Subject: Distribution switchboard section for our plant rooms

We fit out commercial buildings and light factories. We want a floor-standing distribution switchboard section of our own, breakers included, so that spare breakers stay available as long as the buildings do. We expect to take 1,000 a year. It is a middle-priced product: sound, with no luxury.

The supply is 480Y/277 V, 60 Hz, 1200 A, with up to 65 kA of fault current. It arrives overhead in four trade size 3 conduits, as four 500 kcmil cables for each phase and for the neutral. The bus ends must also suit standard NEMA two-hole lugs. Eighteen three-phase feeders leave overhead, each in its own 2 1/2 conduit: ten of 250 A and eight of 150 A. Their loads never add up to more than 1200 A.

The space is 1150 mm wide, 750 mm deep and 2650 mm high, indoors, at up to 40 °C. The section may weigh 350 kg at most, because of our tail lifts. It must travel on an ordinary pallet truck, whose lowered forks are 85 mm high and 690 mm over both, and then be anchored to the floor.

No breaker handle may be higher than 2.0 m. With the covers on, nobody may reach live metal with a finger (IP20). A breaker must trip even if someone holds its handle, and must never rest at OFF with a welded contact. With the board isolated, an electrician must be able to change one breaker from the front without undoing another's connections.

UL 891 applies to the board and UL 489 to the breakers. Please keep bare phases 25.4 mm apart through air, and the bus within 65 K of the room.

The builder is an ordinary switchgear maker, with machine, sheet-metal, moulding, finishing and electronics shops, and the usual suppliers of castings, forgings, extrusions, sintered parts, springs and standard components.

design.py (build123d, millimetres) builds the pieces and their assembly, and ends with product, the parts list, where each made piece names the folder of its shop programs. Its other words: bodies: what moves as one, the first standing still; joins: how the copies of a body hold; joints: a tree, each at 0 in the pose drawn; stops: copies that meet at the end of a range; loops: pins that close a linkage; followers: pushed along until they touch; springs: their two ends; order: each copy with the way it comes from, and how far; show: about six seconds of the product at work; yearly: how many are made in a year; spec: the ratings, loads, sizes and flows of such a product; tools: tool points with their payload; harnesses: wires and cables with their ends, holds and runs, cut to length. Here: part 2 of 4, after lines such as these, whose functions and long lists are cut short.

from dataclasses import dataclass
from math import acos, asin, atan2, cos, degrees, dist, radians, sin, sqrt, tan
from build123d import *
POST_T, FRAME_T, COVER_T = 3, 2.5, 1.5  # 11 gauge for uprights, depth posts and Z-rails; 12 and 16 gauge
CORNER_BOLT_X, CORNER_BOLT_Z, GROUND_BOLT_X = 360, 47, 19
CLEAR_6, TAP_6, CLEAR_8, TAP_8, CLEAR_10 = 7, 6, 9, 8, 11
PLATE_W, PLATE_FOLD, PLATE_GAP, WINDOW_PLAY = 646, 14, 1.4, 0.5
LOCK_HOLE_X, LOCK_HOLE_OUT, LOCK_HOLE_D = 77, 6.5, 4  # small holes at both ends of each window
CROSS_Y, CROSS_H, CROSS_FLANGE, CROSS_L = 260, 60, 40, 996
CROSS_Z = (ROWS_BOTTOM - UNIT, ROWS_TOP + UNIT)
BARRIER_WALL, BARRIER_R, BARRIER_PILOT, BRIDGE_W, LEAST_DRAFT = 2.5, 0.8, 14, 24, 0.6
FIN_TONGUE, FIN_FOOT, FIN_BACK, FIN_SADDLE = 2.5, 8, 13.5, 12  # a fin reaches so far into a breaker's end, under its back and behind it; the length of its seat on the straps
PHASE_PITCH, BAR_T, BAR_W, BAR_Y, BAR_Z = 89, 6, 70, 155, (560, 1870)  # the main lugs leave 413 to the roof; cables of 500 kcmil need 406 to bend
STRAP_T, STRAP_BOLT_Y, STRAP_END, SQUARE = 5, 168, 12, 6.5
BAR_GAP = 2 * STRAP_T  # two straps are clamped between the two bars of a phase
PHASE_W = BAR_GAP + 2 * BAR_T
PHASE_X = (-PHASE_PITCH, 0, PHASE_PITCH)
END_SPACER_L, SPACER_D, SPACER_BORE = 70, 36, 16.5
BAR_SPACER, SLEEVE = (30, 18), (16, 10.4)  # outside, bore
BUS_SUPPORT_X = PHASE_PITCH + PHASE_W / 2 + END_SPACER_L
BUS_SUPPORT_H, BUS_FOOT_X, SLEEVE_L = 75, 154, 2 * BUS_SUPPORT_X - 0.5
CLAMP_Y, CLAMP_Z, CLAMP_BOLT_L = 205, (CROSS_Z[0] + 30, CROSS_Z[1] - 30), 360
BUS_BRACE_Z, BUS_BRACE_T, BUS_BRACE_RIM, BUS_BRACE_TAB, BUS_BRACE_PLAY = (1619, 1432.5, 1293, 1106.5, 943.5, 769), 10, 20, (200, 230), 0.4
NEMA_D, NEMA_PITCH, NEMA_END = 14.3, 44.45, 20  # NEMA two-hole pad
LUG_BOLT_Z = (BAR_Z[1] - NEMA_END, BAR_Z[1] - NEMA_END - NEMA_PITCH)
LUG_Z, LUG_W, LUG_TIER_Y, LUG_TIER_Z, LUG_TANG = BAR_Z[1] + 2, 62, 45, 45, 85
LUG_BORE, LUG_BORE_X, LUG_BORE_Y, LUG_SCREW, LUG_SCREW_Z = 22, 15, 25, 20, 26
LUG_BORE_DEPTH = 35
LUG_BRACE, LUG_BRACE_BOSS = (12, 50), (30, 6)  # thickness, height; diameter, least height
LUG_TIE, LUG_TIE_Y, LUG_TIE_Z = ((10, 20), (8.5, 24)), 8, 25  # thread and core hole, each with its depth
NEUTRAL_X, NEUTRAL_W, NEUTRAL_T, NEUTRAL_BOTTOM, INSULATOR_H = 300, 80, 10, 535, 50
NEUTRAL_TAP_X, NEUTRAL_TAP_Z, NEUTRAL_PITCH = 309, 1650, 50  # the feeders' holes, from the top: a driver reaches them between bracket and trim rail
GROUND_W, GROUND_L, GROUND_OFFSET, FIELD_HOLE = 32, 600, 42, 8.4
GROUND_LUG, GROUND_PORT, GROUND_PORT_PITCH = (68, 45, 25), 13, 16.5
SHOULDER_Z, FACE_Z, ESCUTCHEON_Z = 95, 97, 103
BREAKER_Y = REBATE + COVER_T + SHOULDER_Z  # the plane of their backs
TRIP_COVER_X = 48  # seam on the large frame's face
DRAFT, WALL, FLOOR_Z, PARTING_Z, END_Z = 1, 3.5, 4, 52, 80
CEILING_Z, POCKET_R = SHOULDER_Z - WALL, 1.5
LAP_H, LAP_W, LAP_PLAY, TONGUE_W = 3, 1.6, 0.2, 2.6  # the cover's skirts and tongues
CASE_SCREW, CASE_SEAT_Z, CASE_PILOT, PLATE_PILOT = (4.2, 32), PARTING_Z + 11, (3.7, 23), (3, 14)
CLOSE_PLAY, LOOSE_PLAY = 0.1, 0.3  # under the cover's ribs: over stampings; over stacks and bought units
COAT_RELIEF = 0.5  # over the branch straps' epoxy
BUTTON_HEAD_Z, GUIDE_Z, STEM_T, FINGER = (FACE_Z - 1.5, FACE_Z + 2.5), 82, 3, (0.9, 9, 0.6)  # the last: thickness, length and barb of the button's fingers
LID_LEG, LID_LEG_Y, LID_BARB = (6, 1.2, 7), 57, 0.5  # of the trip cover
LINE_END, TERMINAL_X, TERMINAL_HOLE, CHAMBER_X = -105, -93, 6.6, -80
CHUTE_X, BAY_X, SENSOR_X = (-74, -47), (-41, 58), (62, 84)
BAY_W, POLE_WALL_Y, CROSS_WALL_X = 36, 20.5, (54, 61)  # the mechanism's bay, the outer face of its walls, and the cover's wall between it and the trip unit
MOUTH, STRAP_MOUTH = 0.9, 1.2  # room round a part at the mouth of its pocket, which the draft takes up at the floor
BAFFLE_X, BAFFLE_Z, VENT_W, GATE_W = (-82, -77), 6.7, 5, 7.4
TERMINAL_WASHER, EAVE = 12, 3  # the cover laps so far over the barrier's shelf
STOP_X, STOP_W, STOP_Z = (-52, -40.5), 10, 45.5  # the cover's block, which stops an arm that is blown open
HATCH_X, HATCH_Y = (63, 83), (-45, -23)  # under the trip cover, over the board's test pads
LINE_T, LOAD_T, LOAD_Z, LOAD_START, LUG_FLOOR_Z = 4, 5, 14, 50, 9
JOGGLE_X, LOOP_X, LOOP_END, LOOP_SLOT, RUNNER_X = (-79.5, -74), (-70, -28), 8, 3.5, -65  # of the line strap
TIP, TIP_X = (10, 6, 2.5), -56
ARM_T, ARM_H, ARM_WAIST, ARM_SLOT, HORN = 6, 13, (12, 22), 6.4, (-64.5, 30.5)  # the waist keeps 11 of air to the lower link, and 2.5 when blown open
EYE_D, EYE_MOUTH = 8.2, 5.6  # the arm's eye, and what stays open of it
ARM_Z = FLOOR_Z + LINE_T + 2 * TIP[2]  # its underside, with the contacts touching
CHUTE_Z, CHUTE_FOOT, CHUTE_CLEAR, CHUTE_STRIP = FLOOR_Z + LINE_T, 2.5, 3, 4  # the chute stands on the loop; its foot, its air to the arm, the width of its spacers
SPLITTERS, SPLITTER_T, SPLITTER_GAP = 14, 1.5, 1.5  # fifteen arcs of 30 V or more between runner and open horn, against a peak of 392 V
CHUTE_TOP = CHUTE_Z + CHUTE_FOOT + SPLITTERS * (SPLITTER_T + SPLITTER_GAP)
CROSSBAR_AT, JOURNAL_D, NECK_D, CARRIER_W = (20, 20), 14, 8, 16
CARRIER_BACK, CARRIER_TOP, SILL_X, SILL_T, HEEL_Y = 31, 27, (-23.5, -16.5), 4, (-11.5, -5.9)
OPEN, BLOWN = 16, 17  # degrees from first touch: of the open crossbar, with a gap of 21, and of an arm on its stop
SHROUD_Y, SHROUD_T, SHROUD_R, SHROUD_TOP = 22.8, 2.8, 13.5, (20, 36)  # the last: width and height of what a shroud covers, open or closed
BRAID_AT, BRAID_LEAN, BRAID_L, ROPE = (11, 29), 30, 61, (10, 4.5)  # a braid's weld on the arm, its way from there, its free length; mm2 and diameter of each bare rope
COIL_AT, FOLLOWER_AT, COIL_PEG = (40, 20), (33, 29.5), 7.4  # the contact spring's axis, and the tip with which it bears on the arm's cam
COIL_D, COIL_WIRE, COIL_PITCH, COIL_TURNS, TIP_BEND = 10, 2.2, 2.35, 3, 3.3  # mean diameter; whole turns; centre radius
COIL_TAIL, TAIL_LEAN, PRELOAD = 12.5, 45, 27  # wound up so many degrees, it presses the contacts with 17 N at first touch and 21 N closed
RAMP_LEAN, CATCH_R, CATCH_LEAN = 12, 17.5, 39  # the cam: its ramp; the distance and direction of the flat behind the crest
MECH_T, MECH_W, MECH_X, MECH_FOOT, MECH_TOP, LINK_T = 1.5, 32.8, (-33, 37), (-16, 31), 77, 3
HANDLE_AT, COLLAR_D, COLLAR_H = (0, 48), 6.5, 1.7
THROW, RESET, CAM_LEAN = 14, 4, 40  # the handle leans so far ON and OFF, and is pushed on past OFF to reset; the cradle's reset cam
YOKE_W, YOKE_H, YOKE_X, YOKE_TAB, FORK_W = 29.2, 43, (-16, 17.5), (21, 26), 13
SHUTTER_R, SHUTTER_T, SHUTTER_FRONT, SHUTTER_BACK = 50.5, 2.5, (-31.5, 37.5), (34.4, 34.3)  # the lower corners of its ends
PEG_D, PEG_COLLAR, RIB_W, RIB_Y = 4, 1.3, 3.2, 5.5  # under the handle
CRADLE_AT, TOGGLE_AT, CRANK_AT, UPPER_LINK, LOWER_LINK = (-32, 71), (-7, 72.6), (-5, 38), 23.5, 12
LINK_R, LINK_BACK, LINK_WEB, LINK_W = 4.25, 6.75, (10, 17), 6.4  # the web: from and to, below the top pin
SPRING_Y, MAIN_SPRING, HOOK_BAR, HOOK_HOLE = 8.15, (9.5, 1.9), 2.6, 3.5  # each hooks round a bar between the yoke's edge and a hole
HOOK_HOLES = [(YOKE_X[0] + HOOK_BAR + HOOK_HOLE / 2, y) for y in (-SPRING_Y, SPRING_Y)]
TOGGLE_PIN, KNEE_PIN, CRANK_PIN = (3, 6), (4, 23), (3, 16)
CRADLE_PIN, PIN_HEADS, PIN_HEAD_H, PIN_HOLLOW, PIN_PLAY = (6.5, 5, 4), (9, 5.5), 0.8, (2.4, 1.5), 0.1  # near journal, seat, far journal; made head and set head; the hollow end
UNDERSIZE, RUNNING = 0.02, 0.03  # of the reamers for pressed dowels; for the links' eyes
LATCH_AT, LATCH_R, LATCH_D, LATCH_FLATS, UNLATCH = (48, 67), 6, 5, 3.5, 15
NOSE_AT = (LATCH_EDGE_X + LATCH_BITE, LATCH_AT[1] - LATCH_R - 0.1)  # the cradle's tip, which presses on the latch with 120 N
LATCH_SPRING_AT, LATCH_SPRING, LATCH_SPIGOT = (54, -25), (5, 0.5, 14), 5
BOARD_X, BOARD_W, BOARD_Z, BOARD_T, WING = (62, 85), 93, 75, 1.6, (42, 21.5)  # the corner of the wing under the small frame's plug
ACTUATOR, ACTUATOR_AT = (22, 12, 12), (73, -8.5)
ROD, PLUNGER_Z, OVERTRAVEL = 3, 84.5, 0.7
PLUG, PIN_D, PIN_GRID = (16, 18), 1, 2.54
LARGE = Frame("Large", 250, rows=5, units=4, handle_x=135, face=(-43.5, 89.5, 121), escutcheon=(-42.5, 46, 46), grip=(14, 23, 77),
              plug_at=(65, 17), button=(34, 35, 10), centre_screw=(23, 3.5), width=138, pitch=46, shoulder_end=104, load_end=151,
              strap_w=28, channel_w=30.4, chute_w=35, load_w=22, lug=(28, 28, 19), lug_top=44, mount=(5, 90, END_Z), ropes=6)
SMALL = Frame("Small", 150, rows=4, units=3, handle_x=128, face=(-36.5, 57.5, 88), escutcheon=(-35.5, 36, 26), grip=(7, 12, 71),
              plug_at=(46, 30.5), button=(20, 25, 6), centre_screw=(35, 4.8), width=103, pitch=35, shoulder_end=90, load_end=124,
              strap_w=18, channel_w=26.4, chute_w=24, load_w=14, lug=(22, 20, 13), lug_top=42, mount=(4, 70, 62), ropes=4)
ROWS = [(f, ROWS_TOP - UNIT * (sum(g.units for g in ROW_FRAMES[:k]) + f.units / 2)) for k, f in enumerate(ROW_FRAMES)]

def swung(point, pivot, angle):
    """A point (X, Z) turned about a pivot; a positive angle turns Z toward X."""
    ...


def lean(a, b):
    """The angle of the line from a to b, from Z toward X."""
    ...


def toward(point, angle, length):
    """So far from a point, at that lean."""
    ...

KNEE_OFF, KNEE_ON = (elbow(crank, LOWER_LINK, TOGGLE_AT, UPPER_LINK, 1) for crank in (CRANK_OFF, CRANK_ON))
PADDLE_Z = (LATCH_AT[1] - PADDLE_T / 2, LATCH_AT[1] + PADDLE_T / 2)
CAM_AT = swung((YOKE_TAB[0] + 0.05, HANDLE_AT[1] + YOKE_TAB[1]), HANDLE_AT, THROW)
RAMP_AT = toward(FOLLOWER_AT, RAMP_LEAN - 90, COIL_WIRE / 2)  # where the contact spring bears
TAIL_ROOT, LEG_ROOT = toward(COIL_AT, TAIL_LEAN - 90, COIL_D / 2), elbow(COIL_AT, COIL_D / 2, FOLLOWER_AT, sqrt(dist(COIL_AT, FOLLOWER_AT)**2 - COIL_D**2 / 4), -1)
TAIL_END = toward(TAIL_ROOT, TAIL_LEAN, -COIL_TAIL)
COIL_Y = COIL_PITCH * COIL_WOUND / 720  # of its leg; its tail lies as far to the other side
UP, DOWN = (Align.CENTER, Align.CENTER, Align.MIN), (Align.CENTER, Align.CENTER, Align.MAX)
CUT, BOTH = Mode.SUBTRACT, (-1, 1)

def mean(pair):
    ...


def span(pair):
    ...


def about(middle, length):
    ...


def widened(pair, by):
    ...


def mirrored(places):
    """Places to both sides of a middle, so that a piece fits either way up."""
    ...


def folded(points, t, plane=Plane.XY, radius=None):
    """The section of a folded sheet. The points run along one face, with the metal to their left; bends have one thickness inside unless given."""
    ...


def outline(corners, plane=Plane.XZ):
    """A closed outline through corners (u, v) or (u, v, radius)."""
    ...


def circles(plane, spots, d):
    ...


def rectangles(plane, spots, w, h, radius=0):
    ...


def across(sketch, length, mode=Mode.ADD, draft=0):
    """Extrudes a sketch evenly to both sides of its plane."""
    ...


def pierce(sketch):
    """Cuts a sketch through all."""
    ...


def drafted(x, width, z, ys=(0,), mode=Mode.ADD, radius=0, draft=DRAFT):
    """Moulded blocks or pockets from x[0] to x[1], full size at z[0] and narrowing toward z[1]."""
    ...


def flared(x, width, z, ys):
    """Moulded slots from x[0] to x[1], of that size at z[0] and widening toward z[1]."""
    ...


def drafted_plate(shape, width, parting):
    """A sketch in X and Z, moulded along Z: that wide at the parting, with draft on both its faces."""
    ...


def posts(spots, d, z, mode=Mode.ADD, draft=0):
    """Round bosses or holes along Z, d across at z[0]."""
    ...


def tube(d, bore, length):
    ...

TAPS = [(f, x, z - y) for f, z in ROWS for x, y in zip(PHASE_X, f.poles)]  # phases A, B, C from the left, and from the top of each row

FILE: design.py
def bus_bar(phase_x):
    """From the middle of its front edge at the lower end."""
    with BuildPart() as bar:
        Box(BAR_T, BAR_W, span(BAR_Z), align=(Align.CENTER, Align.MIN, Align.MIN))
        pierce(rectangles(Plane.YZ, [(STRAP_BOLT_Y - BAR_Y, z - BAR_Z[0]) for _, x, z in TAPS if x == phase_x], SQUARE, SQUARE))
        pierce(circles(Plane.YZ, [(CLAMP_Y - BAR_Y, z - BAR_Z[0]) for z in CLAMP_Z], SPACER_BORE))
        pierce(circles(Plane.YZ, [(BAR_W / 2, z - BAR_Z[0]) for z in LUG_BOLT_Z], NEMA_D))
    return bar.part


def make_a_bus_bar():
    return bus_bar(PHASE_X[0])


def make_b_bus_bar():
    return bus_bar(PHASE_X[1])


def make_c_bus_bar():
    return bus_bar(PHASE_X[2])


def spacer(length, grooves):
    """An insulating tube; the grooves lengthen the creepage path."""
    r = SPACER_D / 2
    with BuildPart() as piece:
        Cylinder(r, length, align=UP)
        for end in (0, length):
            posts([(0, 0)], SPACER_BORE, (length / 2, end), CUT, -DRAFT)
        for z in (length * (k + 1) / (grooves + 1) for k in range(grooves)):
            revolve(outline([(r, z - 3), (r, z + 3), (r - 4, z + 2.5, 1.5), (r - 4, z - 2.5, 1.5)]), Axis.Z, mode=CUT)
    return piece.part


def make_end_spacer():
    return spacer(END_SPACER_L, 3)


def make_phase_spacer():
    return spacer(PHASE_PITCH - PHASE_W, 4)


def make_bar_spacer():
    return tube(*BAR_SPACER, BAR_GAP)


def make_bolt_sleeve():
    return tube(*SLEEVE, SLEEVE_L)


def make_bus_brace():
    """A plate with a slot for each bar; its tabs stand in the bus supports. From the middle of the bus."""
    tab = [y - BAR_Y - BAR_W / 2 for y in BUS_BRACE_TAB]
    end, side, tip = BUS_SUPPORT_X - BUS_BRACE_PLAY, BAR_W / 2 + BUS_BRACE_RIM, BUS_SUPPORT_X + FRAME_T + 3
    right = [(PHASE_PITCH + PHASE_W / 2 + BUS_BRACE_RIM + 10, -side, 10), (end, tab[0] - 8, 3), (end, tab[0]), (tip, tab[0], 2), (tip, tab[1], 2), (end, tab[1]), (end, side, 3)]
    slots = [(x + s * (BAR_GAP + BAR_T) / 2, 0) for x in PHASE_X for s in BOTH]
    with BuildPart() as brace:
        across(outline(right + [(-c[0], *c[1:]) for c in reversed(right)], Plane.XY), BUS_BRACE_T, draft=DRAFT)
        across(rectangles(Plane.XY, slots, BAR_T + BUS_BRACE_PLAY, BAR_W + BUS_BRACE_PLAY), BUS_BRACE_T, CUT, -DRAFT)
    return brace.part


def branch_strap(f, side, reach, terminals, behind=0):
    """An L from the gap between a phase's bars to the line terminals. X runs from the middle of that gap, Y and Z as in the breaker."""
    leg, bolt = (side - 1) * STRAP_T / 2, BREAKER_Y - STRAP_BOLT_Y
    with BuildPart() as strap:
        across(folded([(reach, -behind), (leg, -behind), (leg, bolt - STRAP_END)], STRAP_T, Plane.XZ, STRAP_T - leg), f.strap_w)
        pierce(rectangles(Plane.YZ, [(0, bolt)], SQUARE, SQUARE))
        for x, d in terminals:
            pierce(circles(Plane.XY, [(x, 0)], d))
    return strap.part


def outer_strap(f):
    """Phase A or C, to both breakers; the far terminal is tapped M6."""
    near, far = (PHASE_PITCH + s * (f.handle_x + TERMINAL_X) for s in BOTH)
    return branch_strap(f, -1, far + STRAP_END, [(near, TERMINAL_HOLE), (far, 6)])


def inner_strap(f):
    """Doubles the outer strap as far as it carries both breakers' current, and has the near terminal's thread. The faces on which two straps lie together are bare of epoxy."""
    near = PHASE_PITCH - f.handle_x - TERMINAL_X
    return branch_strap(f, 1, near + STRAP_END, [(near, 6)], behind=STRAP_T)


def centre_strap(f):
    terminal = f.handle_x + TERMINAL_X
    return branch_strap(f, 1, terminal + STRAP_END, [(terminal, 6)])


def make_large_outer_strap():
    return outer_strap(LARGE)


def make_small_outer_strap():
    return outer_strap(SMALL)


def make_large_inner_strap():
    return inner_strap(LARGE)


def make_small_inner_strap():
    return inner_strap(SMALL)


def make_large_centre_strap():
    return centre_strap(LARGE)


def make_small_centre_strap():
    return centre_strap(SMALL)


LUG_PORTS = [(s * LUG_BORE_X, (tier - 1) * LUG_TIER_Y, tier * LUG_TIER_Z) for tier in (0, 1) for s in BOTH]  # x, and front lower corner of the tier


def make_main_lug():
    """Two tiers of two cable ports, on a tang that is clamped between the bars. From the middle of the body's underside."""
    y, z = LUG_TIER_Y, LUG_TIER_Z
    with BuildPart() as lug:
        across(outline([(-y, 0), (y, 0), (y, 2 * z), (0, 2 * z), (0, z), (-y, z)], Plane.YZ), LUG_W)
        Box(BAR_GAP, 2 * y, LUG_TANG, align=DOWN)
        pierce(circles(Plane.YZ, [(0, up - LUG_Z) for up in LUG_BOLT_Z], NEMA_D))
        for x, front, low in LUG_PORTS:
            posts([(x, front + LUG_BORE_Y)], LUG_BORE, (low + z, low + z - LUG_BORE_DEPTH), CUT)
            extrude(circles(Plane.XZ.offset(-front), [(x, low + LUG_SCREW_Z)], LUG_SCREW), amount=-LUG_BORE_Y, mode=CUT)
        for d, depth in LUG_TIE:  # the brace is bolted to a phase lug's back, and to the neutral lug's side
            extrude(circles(Plane.XZ.offset(-y), [(0, LUG_TIE_Z)], d), amount=depth, mode=CUT)
            extrude(circles(Plane.YZ.offset(LUG_W / 2), [(LUG_TIE_Y, LUG_TIE_Z)], d), amount=-depth, mode=CUT)
    return lug.part


NEUTRAL_Y = CROSS_Y - INSULATOR_H - NEUTRAL_T
LUG_TIES = [(x, BAR_Y + BAR_W / 2 + LUG_TIER_Y) for x in PHASE_X] + [(NEUTRAL_X - LUG_TIE_Y, NEUTRAL_Y + (LUG_W - BAR_GAP) / 2)]
LUG_BRACE_Y = max(y for _, y in LUG_TIES) + LUG_BRACE_BOSS[1]


def make_lug_brace():
    """Ties the four lugs together against a fault; its bosses keep the creepage between them long. From its face, with Z toward the lugs."""
    (thick, high), spots = LUG_BRACE, [(x, 0) for x, _ in LUG_TIES]
    ends = widened((spots[0][0], spots[-1][0]), high / 2)
    with BuildPart() as brace:
        drafted(ends, high, (0, -thick), radius=10)
        for x, y in LUG_TIES:
            posts([(x, 0)], LUG_BRACE_BOSS[0], (0, LUG_BRACE_Y - y), draft=DRAFT)
            fillet(brace.edges(Select.LAST).filter_by(GeomType.CIRCLE).sort_by(Axis.Z)[0], 2)
            posts([(x, 0)], CLEAR_10 - 0.5, (LUG_BRACE_Y - y, -thick), CUT, -LEAST_DRAFT)
    return brace.part


def make_neutral_bar():
    """Runs behind the right breakers' load ends, with a tapped hole for each circuit's lug; the lugs point into the gutter. From the middle of its face at the lower end."""
    with BuildPart() as bar:
        Box(NEUTRAL_W, NEUTRAL_T, BAR_Z[1] - NEUTRAL_BOTTOM, align=(Align.CENTER, Align.MIN, Align.MIN))
        pierce(circles(Plane.XZ, [(0, z - NEUTRAL_BOTTOM) for z in CROSS_Z], CLEAR_10))
        pierce(circles(Plane.XZ, [(0, z - NEUTRAL_BOTTOM) for z in LUG_BOLT_Z], NEMA_D))
        pierce(circles(Plane.XZ, [(NEUTRAL_TAP_X - NEUTRAL_X, NEUTRAL_TAP_Z - k * NEUTRAL_PITCH - NEUTRAL_BOTTOM) for k in range(2 * len(ROWS))], TAP_8))
    return bar.part


def make_ground_bar():
    """Its middle is bolted to bare metal on the sill; its wings stand off, with a hole for each circuit's lug."""
    pad, half = 2 * GROUND_BOLT_X, GROUND_L / 2
    wing = [(pad, 0), (pad + GROUND_OFFSET, GROUND_OFFSET), (half, GROUND_OFFSET)]
    with BuildPart() as bar:
        across(folded([(-x, y) for x, y in reversed(wing)] + wing, STRAP_T), GROUND_W)
        pierce(circles(Plane.XZ, [(s * GROUND_BOLT_X, 0) for s in BOTH], CLEAR_8))
        pierce(circles(Plane.XZ, [(x, 0) for x in mirrored(half - 15 - 22 * k for k in range(len(ROWS)))], FIELD_HOLE))
    return bar.part


def make_ground_lug():
    """As sold, with a port and a set screw for each supply conduit's earth wire. The sill's bolts clamp the ground bar against its tapped base."""
    (width, depth, high), ports = GROUND_LUG, [(k - 1.5) * GROUND_PORT_PITCH for k in range(4)]
    with BuildPart() as lug:
        extrude(rectangles(Plane.XZ, [(0, 0)], width, high, 1.5), amount=-depth)
        extrude(circles(Plane.XZ, [(s * GROUND_BOLT_X, 0) for s in BOTH], TAP_8), amount=-12, mode=CUT)
        extrude(circles(Plane.XZ.offset(-depth), [(x, -3) for x in ports], GROUND_PORT), amount=25, mode=CUT)
        with Locations(*[(x, depth - 12, high / 2) for x in ports]):
            Cylinder(6, 5, align=UP)
        with BuildSketch(Plane.XY.offset(high / 2)):
            with Locations(*[(x, depth - 12) for x in ports]):
                RegularPolygon(3, 6, major_radius=False)
        extrude(amount=5, mode=CUT)
    return lug.part


# ---- Breaker cases

def case_block(f, z):
    """The outside of base or cover, from their parting to z, with grooves for the barrier's fins."""
    drafted((LINE_END, f.load_end), f.width, (PARTING_Z, z), radius=2.5)
    flared(about(LINE_END, 2 * (FIN_TONGUE + LOOSE_PLAY)), BARRIER_WALL + LAP_PLAY, (PARTING_Z, z), f.fins)


def bays(f, chute_end, chute_z, middle_z, outer_z, middle_end=BAY_X[1]):
    """The rooms of arc chutes, mechanism and outer poles, cut from the parting of base or cover."""
    outer = (POLE_WALL_Y, f.width / 2 - WALL)
    drafted(widened((CHUTE_X[0], chute_end), MOUTH), f.chute_w + 2 * STRAP_MOUTH, (PARTING_Z, chute_z), f.poles, CUT, POCKET_R)
    drafted((BAY_X[0], middle_end), BAY_W, (PARTING_Z, middle_z), mode=CUT, radius=POCKET_R)
    drafted(BAY_X, span(outer), (PARTING_Z, outer_z), mirrored([mean(outer)]), CUT, POCKET_R)


def laps(f, play=0, mode=Mode.ADD):
    """Skirts along the sides and tongues between the arc chambers locate the cover and keep arc gas in; with play, their seats in the base."""
    z = (PARTING_Z, PARTING_Z - LAP_H - play)
    drafted(widened((TERMINAL_X, f.lug_x), 5 * play), LAP_W + play, z, mirrored([(f.width - LAP_W) / 2]), mode)
    drafted(widened((CHAMBER_X + 2, CHUTE_X[1] - 2), 5 * play), TONGUE_W + 2 * play, z, f.walls, mode)


def line_strap_seats(f):
    """An opening for each terminal in the floor of its channel, a rib behind its loop, and a relief in the back."""
    opening = f.strap_w + 2 * STRAP_MOUTH
    drafted((LINE_END - 2, LOOP_X[0]), opening, (PARTING_Z, -1), f.poles, CUT)
    drafted((LINE_END - 2, LOOP_X[0]), f.channel_w, (PARTING_Z, FLOOR_Z), f.poles, CUT)
    drafted((LOOP_X[1] + LAP_PLAY, LOOP_X[1] + 3), f.strap_w, (FLOOR_Z, CHUTE_Z + CHUTE_FOOT), f.poles)
    drafted((LINE_END - 2, BAY_X[0]), opening, (0, COAT_RELIEF), f.poles, CUT)


def mechanism_seat():
    """The frame's recess, a trough for carrier and contact spring, the crossbar's bearings, and two tongues that close the cover's pole walls under the latch's shaft."""
    (x, z), r, through, wall = CROSSBAR_AT, JOURNAL_D / 2 + 0.15, 2 * POLE_WALL_Y + 4, (BAY_W / 2, POLE_WALL_Y)
    flare = r + (PARTING_Z - z) * tan(radians(DRAFT))
    drafted(widened(MECH_FOOT, 0.15), MECH_W + 0.3, (2 * FLOOR_Z, FLOOR_Z), mode=CUT)
    drafted((SILL_X[0] - 1.3, LOAD_START - 3), 2 - 2 * HEEL_Y[0], (2 * FLOOR_Z, FLOOR_Z + MECH_T), mode=CUT)
    across(circles(Plane.XZ, [CROSSBAR_AT], 2 * r), through, CUT)
    across(outline([(x - r, z), (x + r, z), (x + flare, PARTING_Z), (x - flare, PARTING_Z)]), through, CUT)
    drafted(about(LATCH_AT[0], LATCH_D + 1), span(wall), (PARTING_Z, LATCH_AT[1] - LATCH_D / 2 - LOOSE_PLAY), mirrored([mean(wall)]))


def trip_unit_seats(f):
    """Stools and channels for the load straps, pockets for sensor and lugs, and the cables' mouths."""
    (lug_l, lug_w, bore), strap_top = f.lug, LOAD_Z + LOAD_T
    lug_x = about(f.lug_x, lug_l)
    drafted((LOAD_START - 3, BAY_X[1] + 1), f.load_w, (FLOOR_Z, strap_top), f.poles)
    drafted((LOAD_START - 0.75, f.lug_x), f.load_w + 1.6, (PARTING_Z, LOAD_Z), f.poles, CUT)
    drafted(widened(SENSOR_X, MOUTH + LOOSE_PLAY), f.width - 2 * WALL, (PARTING_Z, FLOOR_Z), mode=CUT, radius=POCKET_R)
    drafted(widened(lug_x, MOUTH), lug_w + 2 * MOUTH, (PARTING_Z, LUG_FLOOR_Z), f.poles, CUT, POCKET_R)
    drafted((f.lug_x, f.load_end + 2), bore + 2, (PARTING_Z, strap_top - 1), f.poles, CUT)
    if f is LARGE:
        drafted((SENSOR_X[1] + 5, f.shoulder_end), f.chute_w + 2, (PARTING_Z, FLOOR_Z), f.poles, CUT, POCKET_R)


def back_cores(f):
    """The thick walls between the terminals are cored from the back, clear of the screws."""
    line_core, load_core = (f.pitch - w - 9 for w in (f.strap_w, f.lug[1]))
    load_start = (f.shoulder_end if f is LARGE else SENSOR_X[1]) + 4
    line = [((LINE_END + 6, TERMINAL_X + 1), line_core, PARTING_Z - CASE_PILOT[1]), ((TERMINAL_X + 5, CHAMBER_X + 2), line_core, PARTING_Z - LAP_H)]
    load = [((load_start, f.lug_x - 6), load_core, PARTING_Z - CASE_PILOT[1]), ((f.lug_x + 6, f.load_end - 4), load_core, PARTING_Z)]
    for x, width, top in load + line * (f is LARGE):
        drafted(x, width, (0, top - WALL), f.walls, CUT, POCKET_R)


def breaker_base(f):
    """Open to the front; every part of the poles drops into its pocket"""
    with BuildPart() as base:
        case_block(f, 0)
        bays(f, LOOP_X[1], FLOOR_Z, 2 * FLOOR_Z, FLOOR_Z + MECH_T)
        laps(f, LAP_PLAY, CUT)
        line_strap_seats(f)
        mechanism_seat()
        trip_unit_seats(f)
        back_cores(f)
        posts(f.case_screws, CASE_PILOT[0], (PARTING_Z, PARTING_Z - CASE_PILOT[1]), CUT, LEAST_DRAFT)
        for end in (0, PARTING_Z):
            posts([(f.lug_x, y) for y in f.walls], f.mount[0] + 0.5, (PARTING_Z / 2, end), CUT, -LEAST_DRAFT)
    return base.part


def shutter_w(f):
    return min(f.grip[1] + 7.5, YOKE_W)


def handle_slot(f):
    """Its ends stop the handle at ON and at RESET."""
    return [s * ((ESCUTCHEON_Z - HANDLE_AT[1]) * tan(radians(a)) + (f.grip[0] / 2 - 0.1) / cos(radians(a))) for s, a in zip(BOTH, (THROW, THROW + RESET))]


LID_X = (TRIP_COVER_X, LARGE.face[1])


def vault(f):
    """The room in the cover's ceiling in which the handle's shutter swings."""
    with BuildPart() as room:
        drafted(about(0, 2 * SHUTTER_R), shutter_w(f) + 0.6, (CEILING_Z, ESCUTCHEON_Z))
        across(circles(Plane.XZ, [HANDLE_AT], 2 * SHUTTER_R + 0.6), f.width, Mode.INTERSECT)
    return room.part


def cover_outside(f):
    """A raised face and an escutcheon in the window, a lower end over the lugs."""
    case_block(f, SHOULDER_Z)
    drafted((f.shoulder_end, f.load_end + 5), f.width + 10, (SHOULDER_Z, END_Z), mode=CUT)
    drafted((f.face[0], TRIP_COVER_X - 1 if f is LARGE else f.face[1]), f.face[2], (SHOULDER_Z, FACE_Z), radius=1)
    drafted(f.escutcheon[:2], f.escutcheon[2], (FACE_Z, ESCUTCHEON_Z), radius=3)


def handle_opening(f):
    slot = handle_slot(f)
    add(vault(f), mode=CUT)
    if f is SMALL:
        drafted(YOKE_X, YOKE_W + 1.2, (CEILING_Z, FACE_Z - 2.6), mode=CUT)  # the yoke is wider than this shutter
    else:
        for x in ((f.escutcheon[0], slot[0]), (slot[1], f.escutcheon[1])):  # the wide escutcheon is hollow
            drafted(widened(x, -WALL), shutter_w(f) - 2, (CEILING_Z, ESCUTCHEON_Z - WALL), mode=CUT, radius=POCKET_R)
    drafted(slot, f.grip[1] + 1, (ESCUTCHEON_Z, CEILING_Z), mode=CUT)


def button_guide(f):
    """A bore for the button's head, whose floor stops it, and a slot for its flat stem"""
    (x, y, d), floor = f.button, BUTTON_HEAD_Z[0] - f.button_travel
    posts([(x, y)], d + 4.4, (CEILING_Z, GUIDE_Z), draft=DRAFT)
    posts([(x, y)], d + 0.4, (floor, FACE_Z), CUT, -LEAST_DRAFT)
    flared(about(x, STEM_T + 0.3), d - 0.7, (GUIDE_Z, floor), (y,))


def arc_chamber_walls(f):
    """A gate round the arm closes each chamber; its jambs and a rib hold chute and line strap down, and its lintel carries the arm's stop"""
    jamb = (GATE_W / 2, f.chute_w / 2 + STRAP_MOUTH - LAP_PLAY)
    drafted((CHUTE_X[1] + MOUTH, BAY_X[0]), span(jamb), (PARTING_Z, CHUTE_Z + CHUTE_FOOT + LOOSE_PLAY), [y + s * mean(jamb) for y in f.poles for s in BOTH])
    drafted((CHUTE_X[0] - 2, CHUTE_X[0] + 4), 6, (CEILING_Z, CHUTE_TOP + 2 * LOOSE_PLAY), f.poles)
    drafted(STOP_X, STOP_W, (CEILING_Z, STOP_Z), f.poles)


def line_wells(f):
    """Each line terminal's screw stands in a closed well that comes down onto its strap. The gas passes to both sides of it, under the cover's closed end and its eave"""
    wide, vents = f.channel_w - 2 * VENT_W, [y + s * (f.channel_w - VENT_W) / 2 for y in f.poles for s in BOTH]
    drafted((LINE_END + WALL, BAFFLE_X[0]), wide, (PARTING_Z, LINE_T + CLOSE_PLAY), f.poles, draft=LEAST_DRAFT)
    drafted((TERMINAL_X, BAFFLE_X[1]), wide, (PARTING_Z, BAFFLE_Z), f.poles, draft=LEAST_DRAFT)
    posts([(TERMINAL_X, y) for y in f.poles], TERMINAL_WASHER + 0.8, (LINE_T, SHOULDER_Z), CUT, -LEAST_DRAFT)
    drafted(about(LINE_END, 2 * EAVE), 2 * (f.fins[-1] - f.pitch) - BARRIER_WALL - 1, (PARTING_Z, PARTING_Z + WALL), f.poles)
    if f is LARGE:  # its thick end is cored
        drafted((LINE_END + 5, BAFFLE_X[1] - 1), VENT_W - 1, (PARTING_Z, CEILING_Z), vents, CUT, 1)


def trip_room(f):
    """Walls box the trip board in, apart from poles and mechanism; the sensor's rim and the board itself close the box from below.
    The wall in front of the board's wing is also the rest of the latch's paddles"""
    half, side = BOARD_W / 2 + 1, f.width / 2 - WALL
    wing, front = (POLE_WALL_Y, half), (min(WING[0], f.plug_at[0] - PLUG[0] / 2) - WALL, WING[0] - LOOSE_PLAY)
    drafted((CROSS_WALL_X[1], BOARD_X[1] + 1), 2 * half, (PARTING_Z, CEILING_Z), mode=CUT, radius=POCKET_R)
    drafted((CROSS_WALL_X[0], BOARD_X[0] + 2), span(wing), (PARTING_Z, CEILING_Z), (mean(wing),), CUT)
    drafted(front, side - POLE_WALL_Y + 1, (CEILING_Z, PADDLE_Z[1]), (mean((POLE_WALL_Y, side)),))
    drafted(widened(CROSS_WALL_X, 2), ROD + 2, (PARTING_Z, PLUNGER_Z + ROD / 2 + 0.5), ACTUATOR_AT[1:], CUT)
    drafted(about(LATCH_AT[0], LATCH_D + 1 + 2 * LAP_PLAY), 2 * POLE_WALL_Y + 2, (PARTING_Z, LATCH_AT[1] + LATCH_D / 2 + LOOSE_PLAY), mode=CUT)
    if f is LARGE:
        drafted((front[0] + 1, BAY_X[1] + 1), WALL, (CEILING_Z, PADDLE_Z[1]), (half + WALL / 2 - 0.7,))
        drafted((CROSS_WALL_X[1], BOARD_X[1] + 1), side - half - WALL, (PARTING_Z, SHOULDER_Z - LID_LEG[2]), mirrored([mean((half + WALL, side))]), CUT, POCKET_R)


def holding_ribs():
    """They come down on mechanism, trip board and actuator. A pointed post finds the latch's spring, and stops its spigot"""
    (x, y), actuator_x, board_top = LATCH_SPRING_AT, about(ACTUATOR_AT[0], ACTUATOR[0]), BOARD_Z + BOARD_T + LOOSE_PLAY
    seat, stop = PADDLE_Z[1] + LATCH_SPRING[2], swung((x + 1.5, PADDLE_Z[1] + LATCH_SPIGOT), LATCH_AT, -UNLATCH)[1]
    for middle in widened(MECH_X, -1):
        drafted(about(middle, 6), 6, (CEILING_Z, MECH_TOP + CLOSE_PLAY), mirrored([MECH_W / 2 + 1.6]))
    posts([(x, y)], LATCH_SPRING[0] + 1, (CEILING_Z, seat), draft=DRAFT)
    posts([(x, y)], LATCH_SPRING[0] - 2 * LATCH_SPRING[1] - 0.2, (seat, stop), draft=8)
    drafted((BOARD_X[1] - 2, BOARD_X[1] + 2), 4, (CEILING_Z, board_top), mirrored([BOARD_W / 2 - 1]))
    drafted((actuator_x[0] + 4, actuator_x[1] + 2), 3, (CEILING_Z, board_top + ACTUATOR[2]), ACTUATOR_AT[1:])
    drafted((actuator_x[1] + CLOSE_PLAY, actuator_x[1] + 3), ACTUATOR[1], (CEILING_Z, PLUNGER_Z - 3), ACTUATOR_AT[1:])  # takes the recoil


def terminal_wells(f):
    """Wells over the lugs' screws, with collars that reach down to the lugs; between the terminals, cores and the seats of case screws and mounting screws"""
    (length, width, bore), low = f.lug, f.lug_top + LOOSE_PLAY
    drafted((f.shoulder_end + 2, f.load_end - WALL), f.pitch - 13, (END_Z, PARTING_Z + WALL), f.poles, CUT, POCKET_R)
    drafted(about(f.lug_x, length + 1), width + 1, (PARTING_Z, low), f.poles, radius=2)
    posts([(f.lug_x, y) for y in f.poles], bore + 1.5, (low, PARTING_Z + WALL), CUT, -DRAFT)
    for x, top in [((TERMINAL_X + 7, CHAMBER_X), SHOULDER_Z)] + [((f.shoulder_end + 13, f.lug_x - 8), END_Z)] * (f is LARGE):
        drafted(x, 4.5, (PARTING_Z, top - WALL), f.walls, CUT, POCKET_R)
    for spots, d, seat in ((f.case_screws, CASE_SCREW[0], CASE_SEAT_Z), ([(f.lug_x, y) for y in f.walls], f.mount[0], f.mount[2])):
        posts(spots, d + 0.5, (PARTING_Z, seat), CUT, -LEAST_DRAFT)
        posts(spots, 2 * d + 0.6, (seat, SHOULDER_Z), CUT, -DRAFT)


def trip_cover_seat():
    """The large frame's hatch, slots for the lid's legs and a recess for a blade under its end; the hollow shoulder has a web for the row plate's screw"""
    room, (wide, thick, long) = (4, LARGE.width / 2 - WALL), LID_LEG
    slot = (LID_LEG_Y - thick - 2 * LID_BARB, LID_LEG_Y)
    drafted(HATCH_X, span(HATCH_Y), (SHOULDER_Z, CEILING_Z), (mean(HATCH_Y),), CUT, POCKET_R)
    flared(about(mean(LID_X), wide + 0.2), span(slot), (SHOULDER_Z - long, SHOULDER_Z), mirrored([mean(slot)]))
    drafted((LID_X[1] - 5, LID_X[1] + 1), 8, (SHOULDER_Z, SHOULDER_Z - 1), mode=CUT)
    drafted((SENSOR_X[1] + 5, LARGE.shoulder_end - WALL), span(room), (PARTING_Z, CEILING_Z), mirrored([mean(room)]), CUT, POCKET_R)
    posts([(LARGE.face[1] + WINDOW_PLAY + LOCK_HOLE_OUT, 0)], PLATE_PILOT[0], (SHOULDER_Z, SHOULDER_Z - PLATE_PILOT[1]), CUT, LEAST_DRAFT)


def plug_well(f):
    with BuildPart() as well:
        drafted(about(f.plug_at[0], PLUG[0] + 1.2), PLUG[1] + 1.2, (FACE_Z, BOARD_Z + 1), f.plug_at[1:])
    return well.part


def breaker_cover(f):
    with BuildPart() as cover:
        cover_outside(f)
        chamfer(cover.edges().group_by(Axis.Z)[-1], 1)
        bays(f, CHUTE_X[1], CEILING_Z, CEILING_Z, CEILING_Z, CROSS_WALL_X[0])
        laps(f)
        trip_room(f)
        handle_opening(f)
        arc_chamber_walls(f)
        line_wells(f)
        holding_ribs()
        button_guide(f)
        add(plug_well(f), mode=CUT)
        terminal_wells(f)
        if f is LARGE:
            trip_cover_seat()
    return cover.part


def make_trip_cover():
    (x, y), (wide, thick, long), out = LARGE.plug_at, LID_LEG, LID_LEG_Y
    catch = SHOULDER_Z - long
    leg = [(out - thick - 0.2, SHOULDER_Z), (out, SHOULDER_Z), (out, catch), (out + LID_BARB, catch - LID_BARB), (out - 0.2, catch - 2.5), (out - thick, catch - 2.5)]
    with BuildPart() as lid:
        drafted(LID_X, LARGE.face[2], (SHOULDER_Z, FACE_Z), radius=1)
        drafted(about(x, PLUG[0] + 0.8), PLUG[1] + 0.8, (FACE_Z, SHOULDER_Z), (y,), CUT, 1.5)
        drafted(about(LID_X[1], 3), 6, (FACE_Z, SHOULDER_Z), mode=CUT, radius=0.5)  # a notch for a blade
        for s in BOTH:  # two legs, whose barbs let go at about 30 N
            across(outline([(s * u, z) for u, z in leg], Plane.YZ.offset(mean(LID_X))), wide)
        for s in BOTH:  # draft on their edges
            drafted(about(mean(LID_X) + s * (wide / 2 + 0.8), 2), 2 * out + 4, (catch - 3, SHOULDER_Z), mode=CUT)
    return lid.part


def saddle(f):
    """Under the shutter: pads lie on the yoke's web, and ribs reach down in front of it and behind its tab"""
    (front, back), top, tab = YOKE_X, SHUTTER_R, YOKE_TAB[0]
    with BuildPart() as ribs:
        drafted((front - 1, back), 2 * RIB_W, (top, YOKE_H))
        drafted((front + HOOK_BAR + HOOK_HOLE, tab + 2), shutter_w(f) - 2, (top, YOKE_H))
        drafted((SHUTTER_FRONT[0], front), 2 * RIB_W, (top, YOKE_H - 2 * MECH_T))
        drafted((tab - 0.1, SHUTTER_BACK[0]), RIB_W, (top, YOKE_H - 3 * MECH_T), mirrored([RIB_Y]))
        across(circles(Plane.XZ, [(0, 0)], 2 * SHUTTER_R - SHUTTER_T), f.width, Mode.INTERSECT)
    return ribs.part


def handle(f):
    """Built upright about its pivot. It is set on the yoke by hand, and the cover's vault keeps it there.
    The curved shutter closes the slot ON and OFF; at RESET its rear end stands square to the actuator's rod."""
    (thick, wide, tip), front, back, under = f.grip, SHUTTER_FRONT, SHUTTER_BACK, SHUTTER_R - SHUTTER_T
    with BuildPart() as lever:
        with BuildSketch(Plane.XZ) as ring:
            Circle(SHUTTER_R)
            Circle(under, mode=CUT)
            Polygon(front, (0, front[1]), (0, back[1]), back, swung((back[0], tip), back, -THROW - RESET), swung((front[0], tip), front, DRAFT), align=None, mode=Mode.INTERSECT)
        across(ring.sketch, f.width)
        drafted(about(0, 2 * SHUTTER_R), shutter_w(f), (back[1], tip), mode=Mode.INTERSECT)
        drafted(about(0, thick), wide, (SHUTTER_R - 1, tip), radius=1.5)
        fillet(lever.edges().group_by(Axis.Z)[-1], 0.8)
        add(saddle(f))
        posts([(0, 0)], PEG_D - CLOSE_PLAY, (YOKE_H, YOKE_H - MECH_T - PEG_COLLAR))
        chamfer(lever.edges().filter_by(GeomType.CIRCLE).sort_by_distance((0, 0, 0))[0], 0.5)
        if f is LARGE:
            drafted(about(0, 7), 4.5, (YOKE_H, tip - 8), mirrored([6.2]), CUT, 1.5)  # cored
    return lever.part


def trip_button(f):
    """About its own axis. The flat stem stands straight on the latch's paddle. It is pushed in from the face, and two fingers spring out under the guide"""
    d, (thick, long, barb), foot = f.button[2], FINGER, PADDLE_Z[1]
    half, root = d / 2 - 0.5, GUIDE_Z - long
    core = half - thick - barb - 0.2
    side = [(half, BUTTON_HEAD_Z[0]), (half, GUIDE_Z + 1.2), (core, GUIDE_Z + 1.2), (core, root), (half - thick, root), (half + barb - thick + 0.15, GUIDE_Z),
            (half + barb + 0.15, GUIDE_Z), (half, root), (half, foot + 1.5), (half - 1, foot)]
    with BuildPart() as button:
        posts([(0, 0)], d, BUTTON_HEAD_Z)
        chamfer(button.edges().group_by(Axis.Z)[-1], 0.4)
        across(outline(side + [(-y, z) for y, z in reversed(side)], Plane.YZ), STEM_T)
    return button.part

# ---- Poles

def line_strap(f):
    """Steps up from the branch strap to the arc chamber's floor, where a slot makes a reverse loop of it: the current goes out along two legs and comes back along the tongue.
    There it runs against the arm's, which helps to blow the arm open, and drives the arc off the tip, along the runner and into the chute."""
    root, half, runner = LOOP_X[1] - LOOP_END, (f.chute_w / 2 - LOOP_SLOT) / 2, TIP[1] / 2
    tongue = [(root, half, 1), (TIP_X + TIP[0] / 2, half), (RUNNER_X, runner, 2)]
    legs = [(RUNNER_X - LOOP_SLOT, runner + LOOP_SLOT, 2 + LOOP_SLOT), (TIP_X + TIP[0] / 2, half + LOOP_SLOT), (root, half + LOOP_SLOT, 1)]
    with BuildPart() as strap:
        across(folded([(LINE_END + 2, 0), (JOGGLE_X[0], 0), (JOGGLE_X[1], FLOOR_Z), (TIP_X, FLOOR_Z)], LINE_T, Plane.XZ), f.strap_w)
        extrude(rectangles(Plane.XY.offset(FLOOR_Z), [(mean(LOOP_X), 0)], span(LOOP_X), f.chute_w, 2), amount=LINE_T)
        pierce(outline([(x, s * y, *radius) for s in BOTH for x, y, *radius in (legs + tongue)[::s]], Plane.XY))
        pierce(circles(Plane.XY, [(TERMINAL_X, 0)], TERMINAL_HOLE))
    return strap.part


def make_contact_tip():
    with BuildPart() as tip:
        extrude(rectangles(Plane.XY, [(0, 0)], TIP[0], TIP[1], 1), amount=TIP[2])
    return tip.part


def contact_arm(mouth):
    """Its eye rocks on the crossbar's neck, and its tail is a cam. For the first 5 degrees the spring bears on the ramp, and presses the contacts. A fault throws the arm on
    to the cover's stop: the spring rides over the crest onto the flat and holds it open, until the tripped crossbar follows. The horn leads the arc up the chute."""
    (x, z), (belly, waist), r, nose = CROSSBAR_AT, ARM_WAIST, EYE_D / 2, TIP_X - TIP[0] / 2 - 1
    catch = toward(CROSSBAR_AT, CATCH_LEAN, CATCH_R)
    crest = toward(RAMP_AT, RAMP_LEAN, dist(RAMP_AT, catch) * cos(radians(lean(RAMP_AT, catch) - CATCH_LEAN)) / cos(radians(CATCH_LEAN - RAMP_LEAN)))
    kink, foot = (toward(RAMP_AT, RAMP_LEAN, (up - RAMP_AT[1]) / cos(radians(RAMP_LEAN))) for up in (z - 0.7, belly))
    lip = [(foot[0] + mouth - EYE_D, belly, 2)] + [kink] * (mouth < EYE_D)
    anvil = [swung((u, STOP_Z), CROSSBAR_AT, -BLOWN) for u in widened(STOP_X, 1)]
    with BuildPart() as arm:
        across(outline([(nose, ARM_Z, 1), (SILL_X[1] + 1, ARM_Z, 3), (SILL_X[1] + 4, belly, 3), *lip, (*crest, 0.5), (*toward(catch, CATCH_LEAN - 90, 3.5), 1), (x + 4, BRAID_AT[1], 2),
                        (BRAID_AT[0] - 6, BRAID_AT[1], 3), (x - 20, waist, 3), (SILL_X[1] + 4, waist, 6), (SILL_X[0], ARM_Z + ARM_H, 6), (*anvil[1], 3), (*anvil[0], 1.5),
                        (HORN[0] + 3, HORN[1], 1.5), (*HORN, 1.5)]), ARM_T)
        pierce(circles(Plane.XZ, [CROSSBAR_AT], EYE_D))
        pierce(outline([(x - r, z), (x + r, z), (x + r, kink[1]), (x - r + mouth, belly), (x - r, belly)]))
    return arm.part


def make_contact_arm():
    """Blanked with an open fork, which is closed under the neck once it is fitted."""
    return contact_arm(EYE_MOUTH)


def carrier(crank):
    """Two cheeks, joined by a neck for the arm and a sill that lifts it; above, the arm is free. The spring's tail lies on a cheek's slanted end.
    Beside them a plate carries the spring's peg, and its heel stops the crossbar when open."""
    (x, z), (pin_x, pin_z), peg_x, low = CROSSBAR_AT, CRANK_AT, COIL_AT[0], ARM_Z - SILL_T
    heel = [swung((x + out, FLOOR_Z + MECH_T), CROSSBAR_AT, -OPEN) for out in (6.5, 10.5)]
    ledge = toward(TAIL_ROOT, TAIL_LEAN - 90, COIL_WIRE / 2)
    slant = [toward(ledge, TAIL_LEAN, (u - ledge[0]) / sin(radians(TAIL_LEAN))) for u in (x + 3, CARRIER_BACK - 0.5)]
    lug = [(pin_x + 12, CARRIER_TOP, 3), (pin_x + 3, pin_z + 5.5, 4), (pin_x - 6, pin_z + 5.5, 4)] if crank else [(SILL_X[1], CARRIER_TOP, 3)]
    cheek = [(SILL_X[0] + 0.3, low), (SILL_X[1] + 2, low), *slant, (CARRIER_BACK, z), (CARRIER_BACK - 1, CARRIER_TOP, 3), *lug, (SILL_X[0], z)]
    plate = [(x - 9, z), (x - 6, z - 8, 3), *heel, (peg_x + 4.5, z - 4.5, 3), (peg_x + 5, z), (peg_x + 4, z + 5, 3), (x - 8, z + 6, 3)]
    with BuildPart() as piece:
        add(drafted_plate(outline(cheek), CARRIER_W, z))
        flared((SILL_X[0] - 1, SILL_X[1] + 2), ARM_SLOT, (ARM_Z, PARTING_Z), (0,))
        flared((SILL_X[1], SILL_X[1] + 2), ARM_SLOT, (ARM_Z, 0), (0,))
        for end in (0, PARTING_Z):
            flared((SILL_X[1] + 1, 2 * x), ARM_SLOT, (z, end), (0,))
        across(circles(Plane.XZ, [CROSSBAR_AT], NECK_D), ARM_SLOT + 2)
        with Locations((0, mean(HEEL_Y), 0)):
            add(drafted_plate(outline(plate), span(HEEL_Y), z))
        across(circles(Plane.XZ, [COIL_AT], COIL_PEG), 0.4 - 2 * HEEL_Y[1])
    return piece.part


def shroud_outline():
    """From the front of its hub, over the flag and round the back."""
    (x, z), r, (wide, high) = CROSSBAR_AT, SHROUD_R, SHROUD_TOP
    front = swung((x - wide / 2, z + high), CROSSBAR_AT, -OPEN)
    return [(x - r, z), front, (x - wide / 2, z + high, 20), (x + wide / 2, z + high, 3), (CARRIER_BACK, z), (CARRIER_BACK - 0.5, z - r + 1, r - 4), (x - r + 1, z - r + 1, r - 2)]


def crossbar_blank(f):
    """Three carriers on one shaft. Two shrouds close the slots over its bearings, so that no arc gas blows from pole to pole."""
    with BuildPart() as bar:
        for y in f.poles:
            with Locations((0, y, 0)):
                add(carrier(crank=y == 0))
        for s in BOTH:
            across(circles(Plane.XZ.offset(s * f.pitch / 2), [CROSSBAR_AT], JOURNAL_D), f.pitch - CARRIER_W + 2)
        shroud = drafted_plate(outline(shroud_outline()), SHROUD_T, CROSSBAR_AT[1])
        with Locations(*[(0, s * SHROUD_Y, 0) for s in BOTH]):
            add(shroud)
    return bar.part


def crossbar(f):
    with BuildPart() as bar:
        add(crossbar_blank(f))
        across(circles(Plane.XZ, [CRANK_AT], CRANK_PIN[0] - UNDERSIZE), CARRIER_W, CUT)
    return bar.part


def chute_plies(f):
    """The outlines of the foot, of a pair of spacers and of a splitter."""
    (back, front), throat = CHUTE_X, ARM_T / 2 + CHUTE_CLEAR
    notch = [(front, throat), (back + 8, throat, 2), (back + 4, 1.5, 1)]
    long, window = (back, LOOP_X[1]), (RUNNER_X - 1, TIP_X + TIP[0] / 2 + 1.5)
    plate = rectangles(Plane.XY, [(mean(CHUTE_X), 0)], span(CHUTE_X), f.chute_w, POCKET_R)
    foot = rectangles(Plane.XY, [(mean(long), 0)], span(long), f.chute_w, POCKET_R) - rectangles(Plane.XY, [(mean(window), 0)], span(window), TIP[1] + 2, 1.5)
    spacers = plate - rectangles(Plane.XY, [(mean(CHUTE_X), 0)], span(CHUTE_X), f.chute_w - 2 * CHUTE_STRIP)
    return foot, spacers, plate - outline([(x, s * y, *radius) for s in BOTH for x, y, *radius in notch[::s]], Plane.XY)


def arc_chute(f):
    """Notched steel plates draw the arc in and split it; the gas leaves at the open back. The foot covers the line strap's loop but for tip and runner."""
    foot, spacers, splitter = chute_plies(f)
    with BuildPart() as chute:
        extrude(Pos(Z=CHUTE_Z) * foot, amount=CHUTE_FOOT)
        for z in (CHUTE_Z + CHUTE_FOOT + k * (SPLITTER_GAP + SPLITTER_T) for k in range(SPLITTERS)):
            extrude(Pos(Z=z) * spacers, amount=SPLITTER_GAP)
            extrude(Pos(Z=z + SPLITTER_GAP) * splitter, amount=SPLITTER_T)
    return chute.part


def load_strap(f):
    """From the braid's weld through the current sensor into the lug."""
    x = (LOAD_START, f.lug_x + f.lug[0] / 2)
    with BuildPart() as strap:
        extrude(rectangles(Plane.XY.offset(LOAD_Z), [(mean(x), 0)], span(x), f.load_w, 2.5), amount=LOAD_T)
    return strap.part


def load_lug(f):
    """A collar lug as sold, driven onto the strap's end; its set screw presses the cable onto the strap."""
    length, width, bore = f.lug
    with BuildPart() as lug:
        extrude(rectangles(Plane.XY.offset(LUG_FLOOR_Z), [(0, 0)], length, width), amount=f.lug_top - LUG_FLOOR_Z)
        chamfer(lug.edges().filter_by(Axis.Z), 1)
        pierce(rectangles(Plane.YZ, [(0, LOAD_Z + LOAD_T / 2)], f.load_w - 0.08, LOAD_T))
        pierce(circles(Plane.YZ, [(0, LOAD_Z + LOAD_T + bore / 2 - 1)], bore))
        posts([(0, 0)], bore - 1, (f.lug_top, f.lug_top + 6))
        hexagon(8 if f is LARGE else 6, (f.lug_top, f.lug_top + 6), CUT)
    return lug.part


def coil_spring(d, wire, length):
    return tube(d, d - 2 * wire, length)


def make_contact_spring():
    """The leg's tip is bent across the arm's cam."""
    def spot(point, y):
        return Vector(point[0], y, point[1])

    r, knee = COIL_WIRE / 2 - 0.01, toward(FOLLOWER_AT, lean(FOLLOWER_AT, LEG_ROOT), TIP_BEND)
    with BuildLine() as tail:
        Line(spot(TAIL_ROOT, -COIL_Y), spot(TAIL_END, -COIL_Y))
    with BuildLine() as leg:
        straight = Line(spot(LEG_ROOT, COIL_Y), spot(knee, COIL_Y))
        bend = TangentArc(straight @ 1, spot(FOLLOWER_AT, COIL_Y - TIP_BEND), tangent=straight % 1)
        Line(bend @ 1, spot(FOLLOWER_AT, -COIL_Y))
    with BuildPart() as spring:
        across(circles(Plane.XZ, [COIL_AT], COIL_D + COIL_WIRE), 2 * COIL_Y + COIL_WIRE)
        pierce(circles(Plane.XZ, [COIL_AT], COIL_D - COIL_WIRE))
        for path in (tail.wire(), leg.wire()):
            sweep(circles(Plane(path @ 0, z_dir=path % 0), [(0, 0)], 2 * r), path)
    return spring.part


# ---- Toggle mechanism

def make_mechanism_frame():
    """A U with slots for the crossbar's journals, keyholes for the latch's, and two drawn collars on which the yoke rocks."""
    (front, back), half, top, (latch_x, latch_z), brow = MECH_FOOT, MECH_W / 2, MECH_TOP, LATCH_AT, CRADLE_AT[0] - 6
    with BuildPart() as frame:
        across(folded([(-half, top), (-half, FLOOR_Z), (half, FLOOR_Z), (half, top)], MECH_T, Plane.YZ), 2 * BAY_X[1])
        across(outline([(front, 0), (back, 0), (back, latch_z - 20, 3), (latch_x + 5, latch_z - 6, 2), (latch_x + 5, top, 4), (brow, top, 2), (brow, top - 12, 3),
                        (front, CROSSBAR_AT[1], 3)]), MECH_W, Mode.INTERSECT)
        for (x, z), d, slot in ((CROSSBAR_AT, JOURNAL_D + 0.2, JOURNAL_D + 0.2), (LATCH_AT, LATCH_D + 0.1, LATCH_FLATS + 0.2)):
            pierce(circles(Plane.XZ, [(x, z)], d))
            pierce(rectangles(Plane.XZ, [(x + 10, z)], 20, slot))
        for s in BOTH:
            extrude(circles(Plane.XZ.offset(s * (half - MECH_T)), [HANDLE_AT], COLLAR_D), amount=-s * COLLAR_H)
        pierce(circles(Plane.XZ, [HANDLE_AT], COLLAR_D - MECH_T))
        for s, d in zip(BOTH, CRADLE_PIN[::2]):
            extrude(circles(Plane.XZ, [CRADLE_AT], d + PIN_PLAY), amount=-s * MECH_W, mode=CUT)
    return frame.part


def make_yoke():
    """Built upright about its pivot. The springs hook in its web and pull its forks onto the collars. The tab resets the cradle; its two ears bear on the legs."""
    half, (front, back), (tab_x, tab_z), fork = YOKE_W / 2, YOKE_X, YOKE_TAB, COLLAR_D + 0.15
    heel, ears = tab_x - MECH_T - 0.05, (tab_z, tab_z + 6)
    leg = [(-FORK_W / 2, -4, 1), (FORK_W / 2, -4, 1), (FORK_W / 2, 8, 5), (heel, ears[0] - 2, 5), (heel, ears[1], 1), (back, ears[1] + 2, 1), (back, YOKE_H),
           (front, YOKE_H), (front, YOKE_H - 8, 5), (-FORK_W / 2, 8, 5)]
    with BuildPart() as yoke:
        across(folded([(half, -5), (half, YOKE_H), (-half, YOKE_H), (-half, -5)], MECH_T, Plane.YZ, 1.2), 2 * tab_x)
        across(outline(leg), YOKE_W, Mode.INTERSECT)
        across(folded([(tab_x, tab_z), (tab_x, YOKE_H), (0, YOKE_H)], MECH_T, Plane.XZ, 1.2), YOKE_W - 8)
        extrude(rectangles(Plane.YZ.offset(tab_x), [(0, mean(ears))], YOKE_W, span(ears), 1), amount=-MECH_T)
        pierce(circles(Plane.XZ, [(0, 0)], fork))
        pierce(rectangles(Plane.XZ, [(0, -3)], fork, 6))
        posts([(0, 0)], PEG_D + MECH_T, (YOKE_H, YOKE_H - MECH_T - PEG_COLLAR))  # a drawn collar for the handle's peg
        pierce(circles(Plane.XY, [(0, 0)], PEG_D))
        pierce(circles(Plane.XY, HOOK_HOLES, HOOK_HOLE))
    return yoke.part


def make_cradle():
    """Carries the toggle. The lobe stops the upper link ON; the yoke's tab stands in the valley when tripped, and climbs the cam to reset; the nose lies under the latch."""
    (ax, az), (ux, uz), (nose_x, nose_z), (knee_x, knee_z) = CRADLE_AT, TOGGLE_AT, NOSE_AT, KNEE_OFF
    lobe = [swung((ux - LINK_BACK, uz - down), TOGGLE_AT, lean(KNEE_ON, TOGGLE_AT)) for down in (14.5, 7.5)]
    crest, root = (swung((CAM_AT[0], CAM_AT[1] + up), CAM_AT, CAM_LEAN) for up in (4, -10.5))
    arch, belly = (knee_x + 4, knee_z + 7, 5), root[1] - 7.5
    with BuildPart() as cradle:
        across(outline([(ax - 5.5, az - 4, 4), (*lobe[0], 1), (*lobe[1], 1), arch, (knee_x + 9, belly, 2), (root[0] + 3, belly, 5), (nose_x - 1.5, nose_z - 3.5, 1.5), NOSE_AT,
                        (crest[0] + 3, nose_z, 1.5), (*crest, 0.8), (*root, 0.8), (ux + 8, az + 5.5, 8), (ax - 5.5, az + 5.5, 5)]), LINK_T)
        pierce(circles(Plane.XZ, [CRADLE_AT], CRADLE_PIN[1] - UNDERSIZE))
        pierce(circles(Plane.XZ, [TOGGLE_AT], TOGGLE_PIN[0] - UNDERSIZE))
    return cradle.part
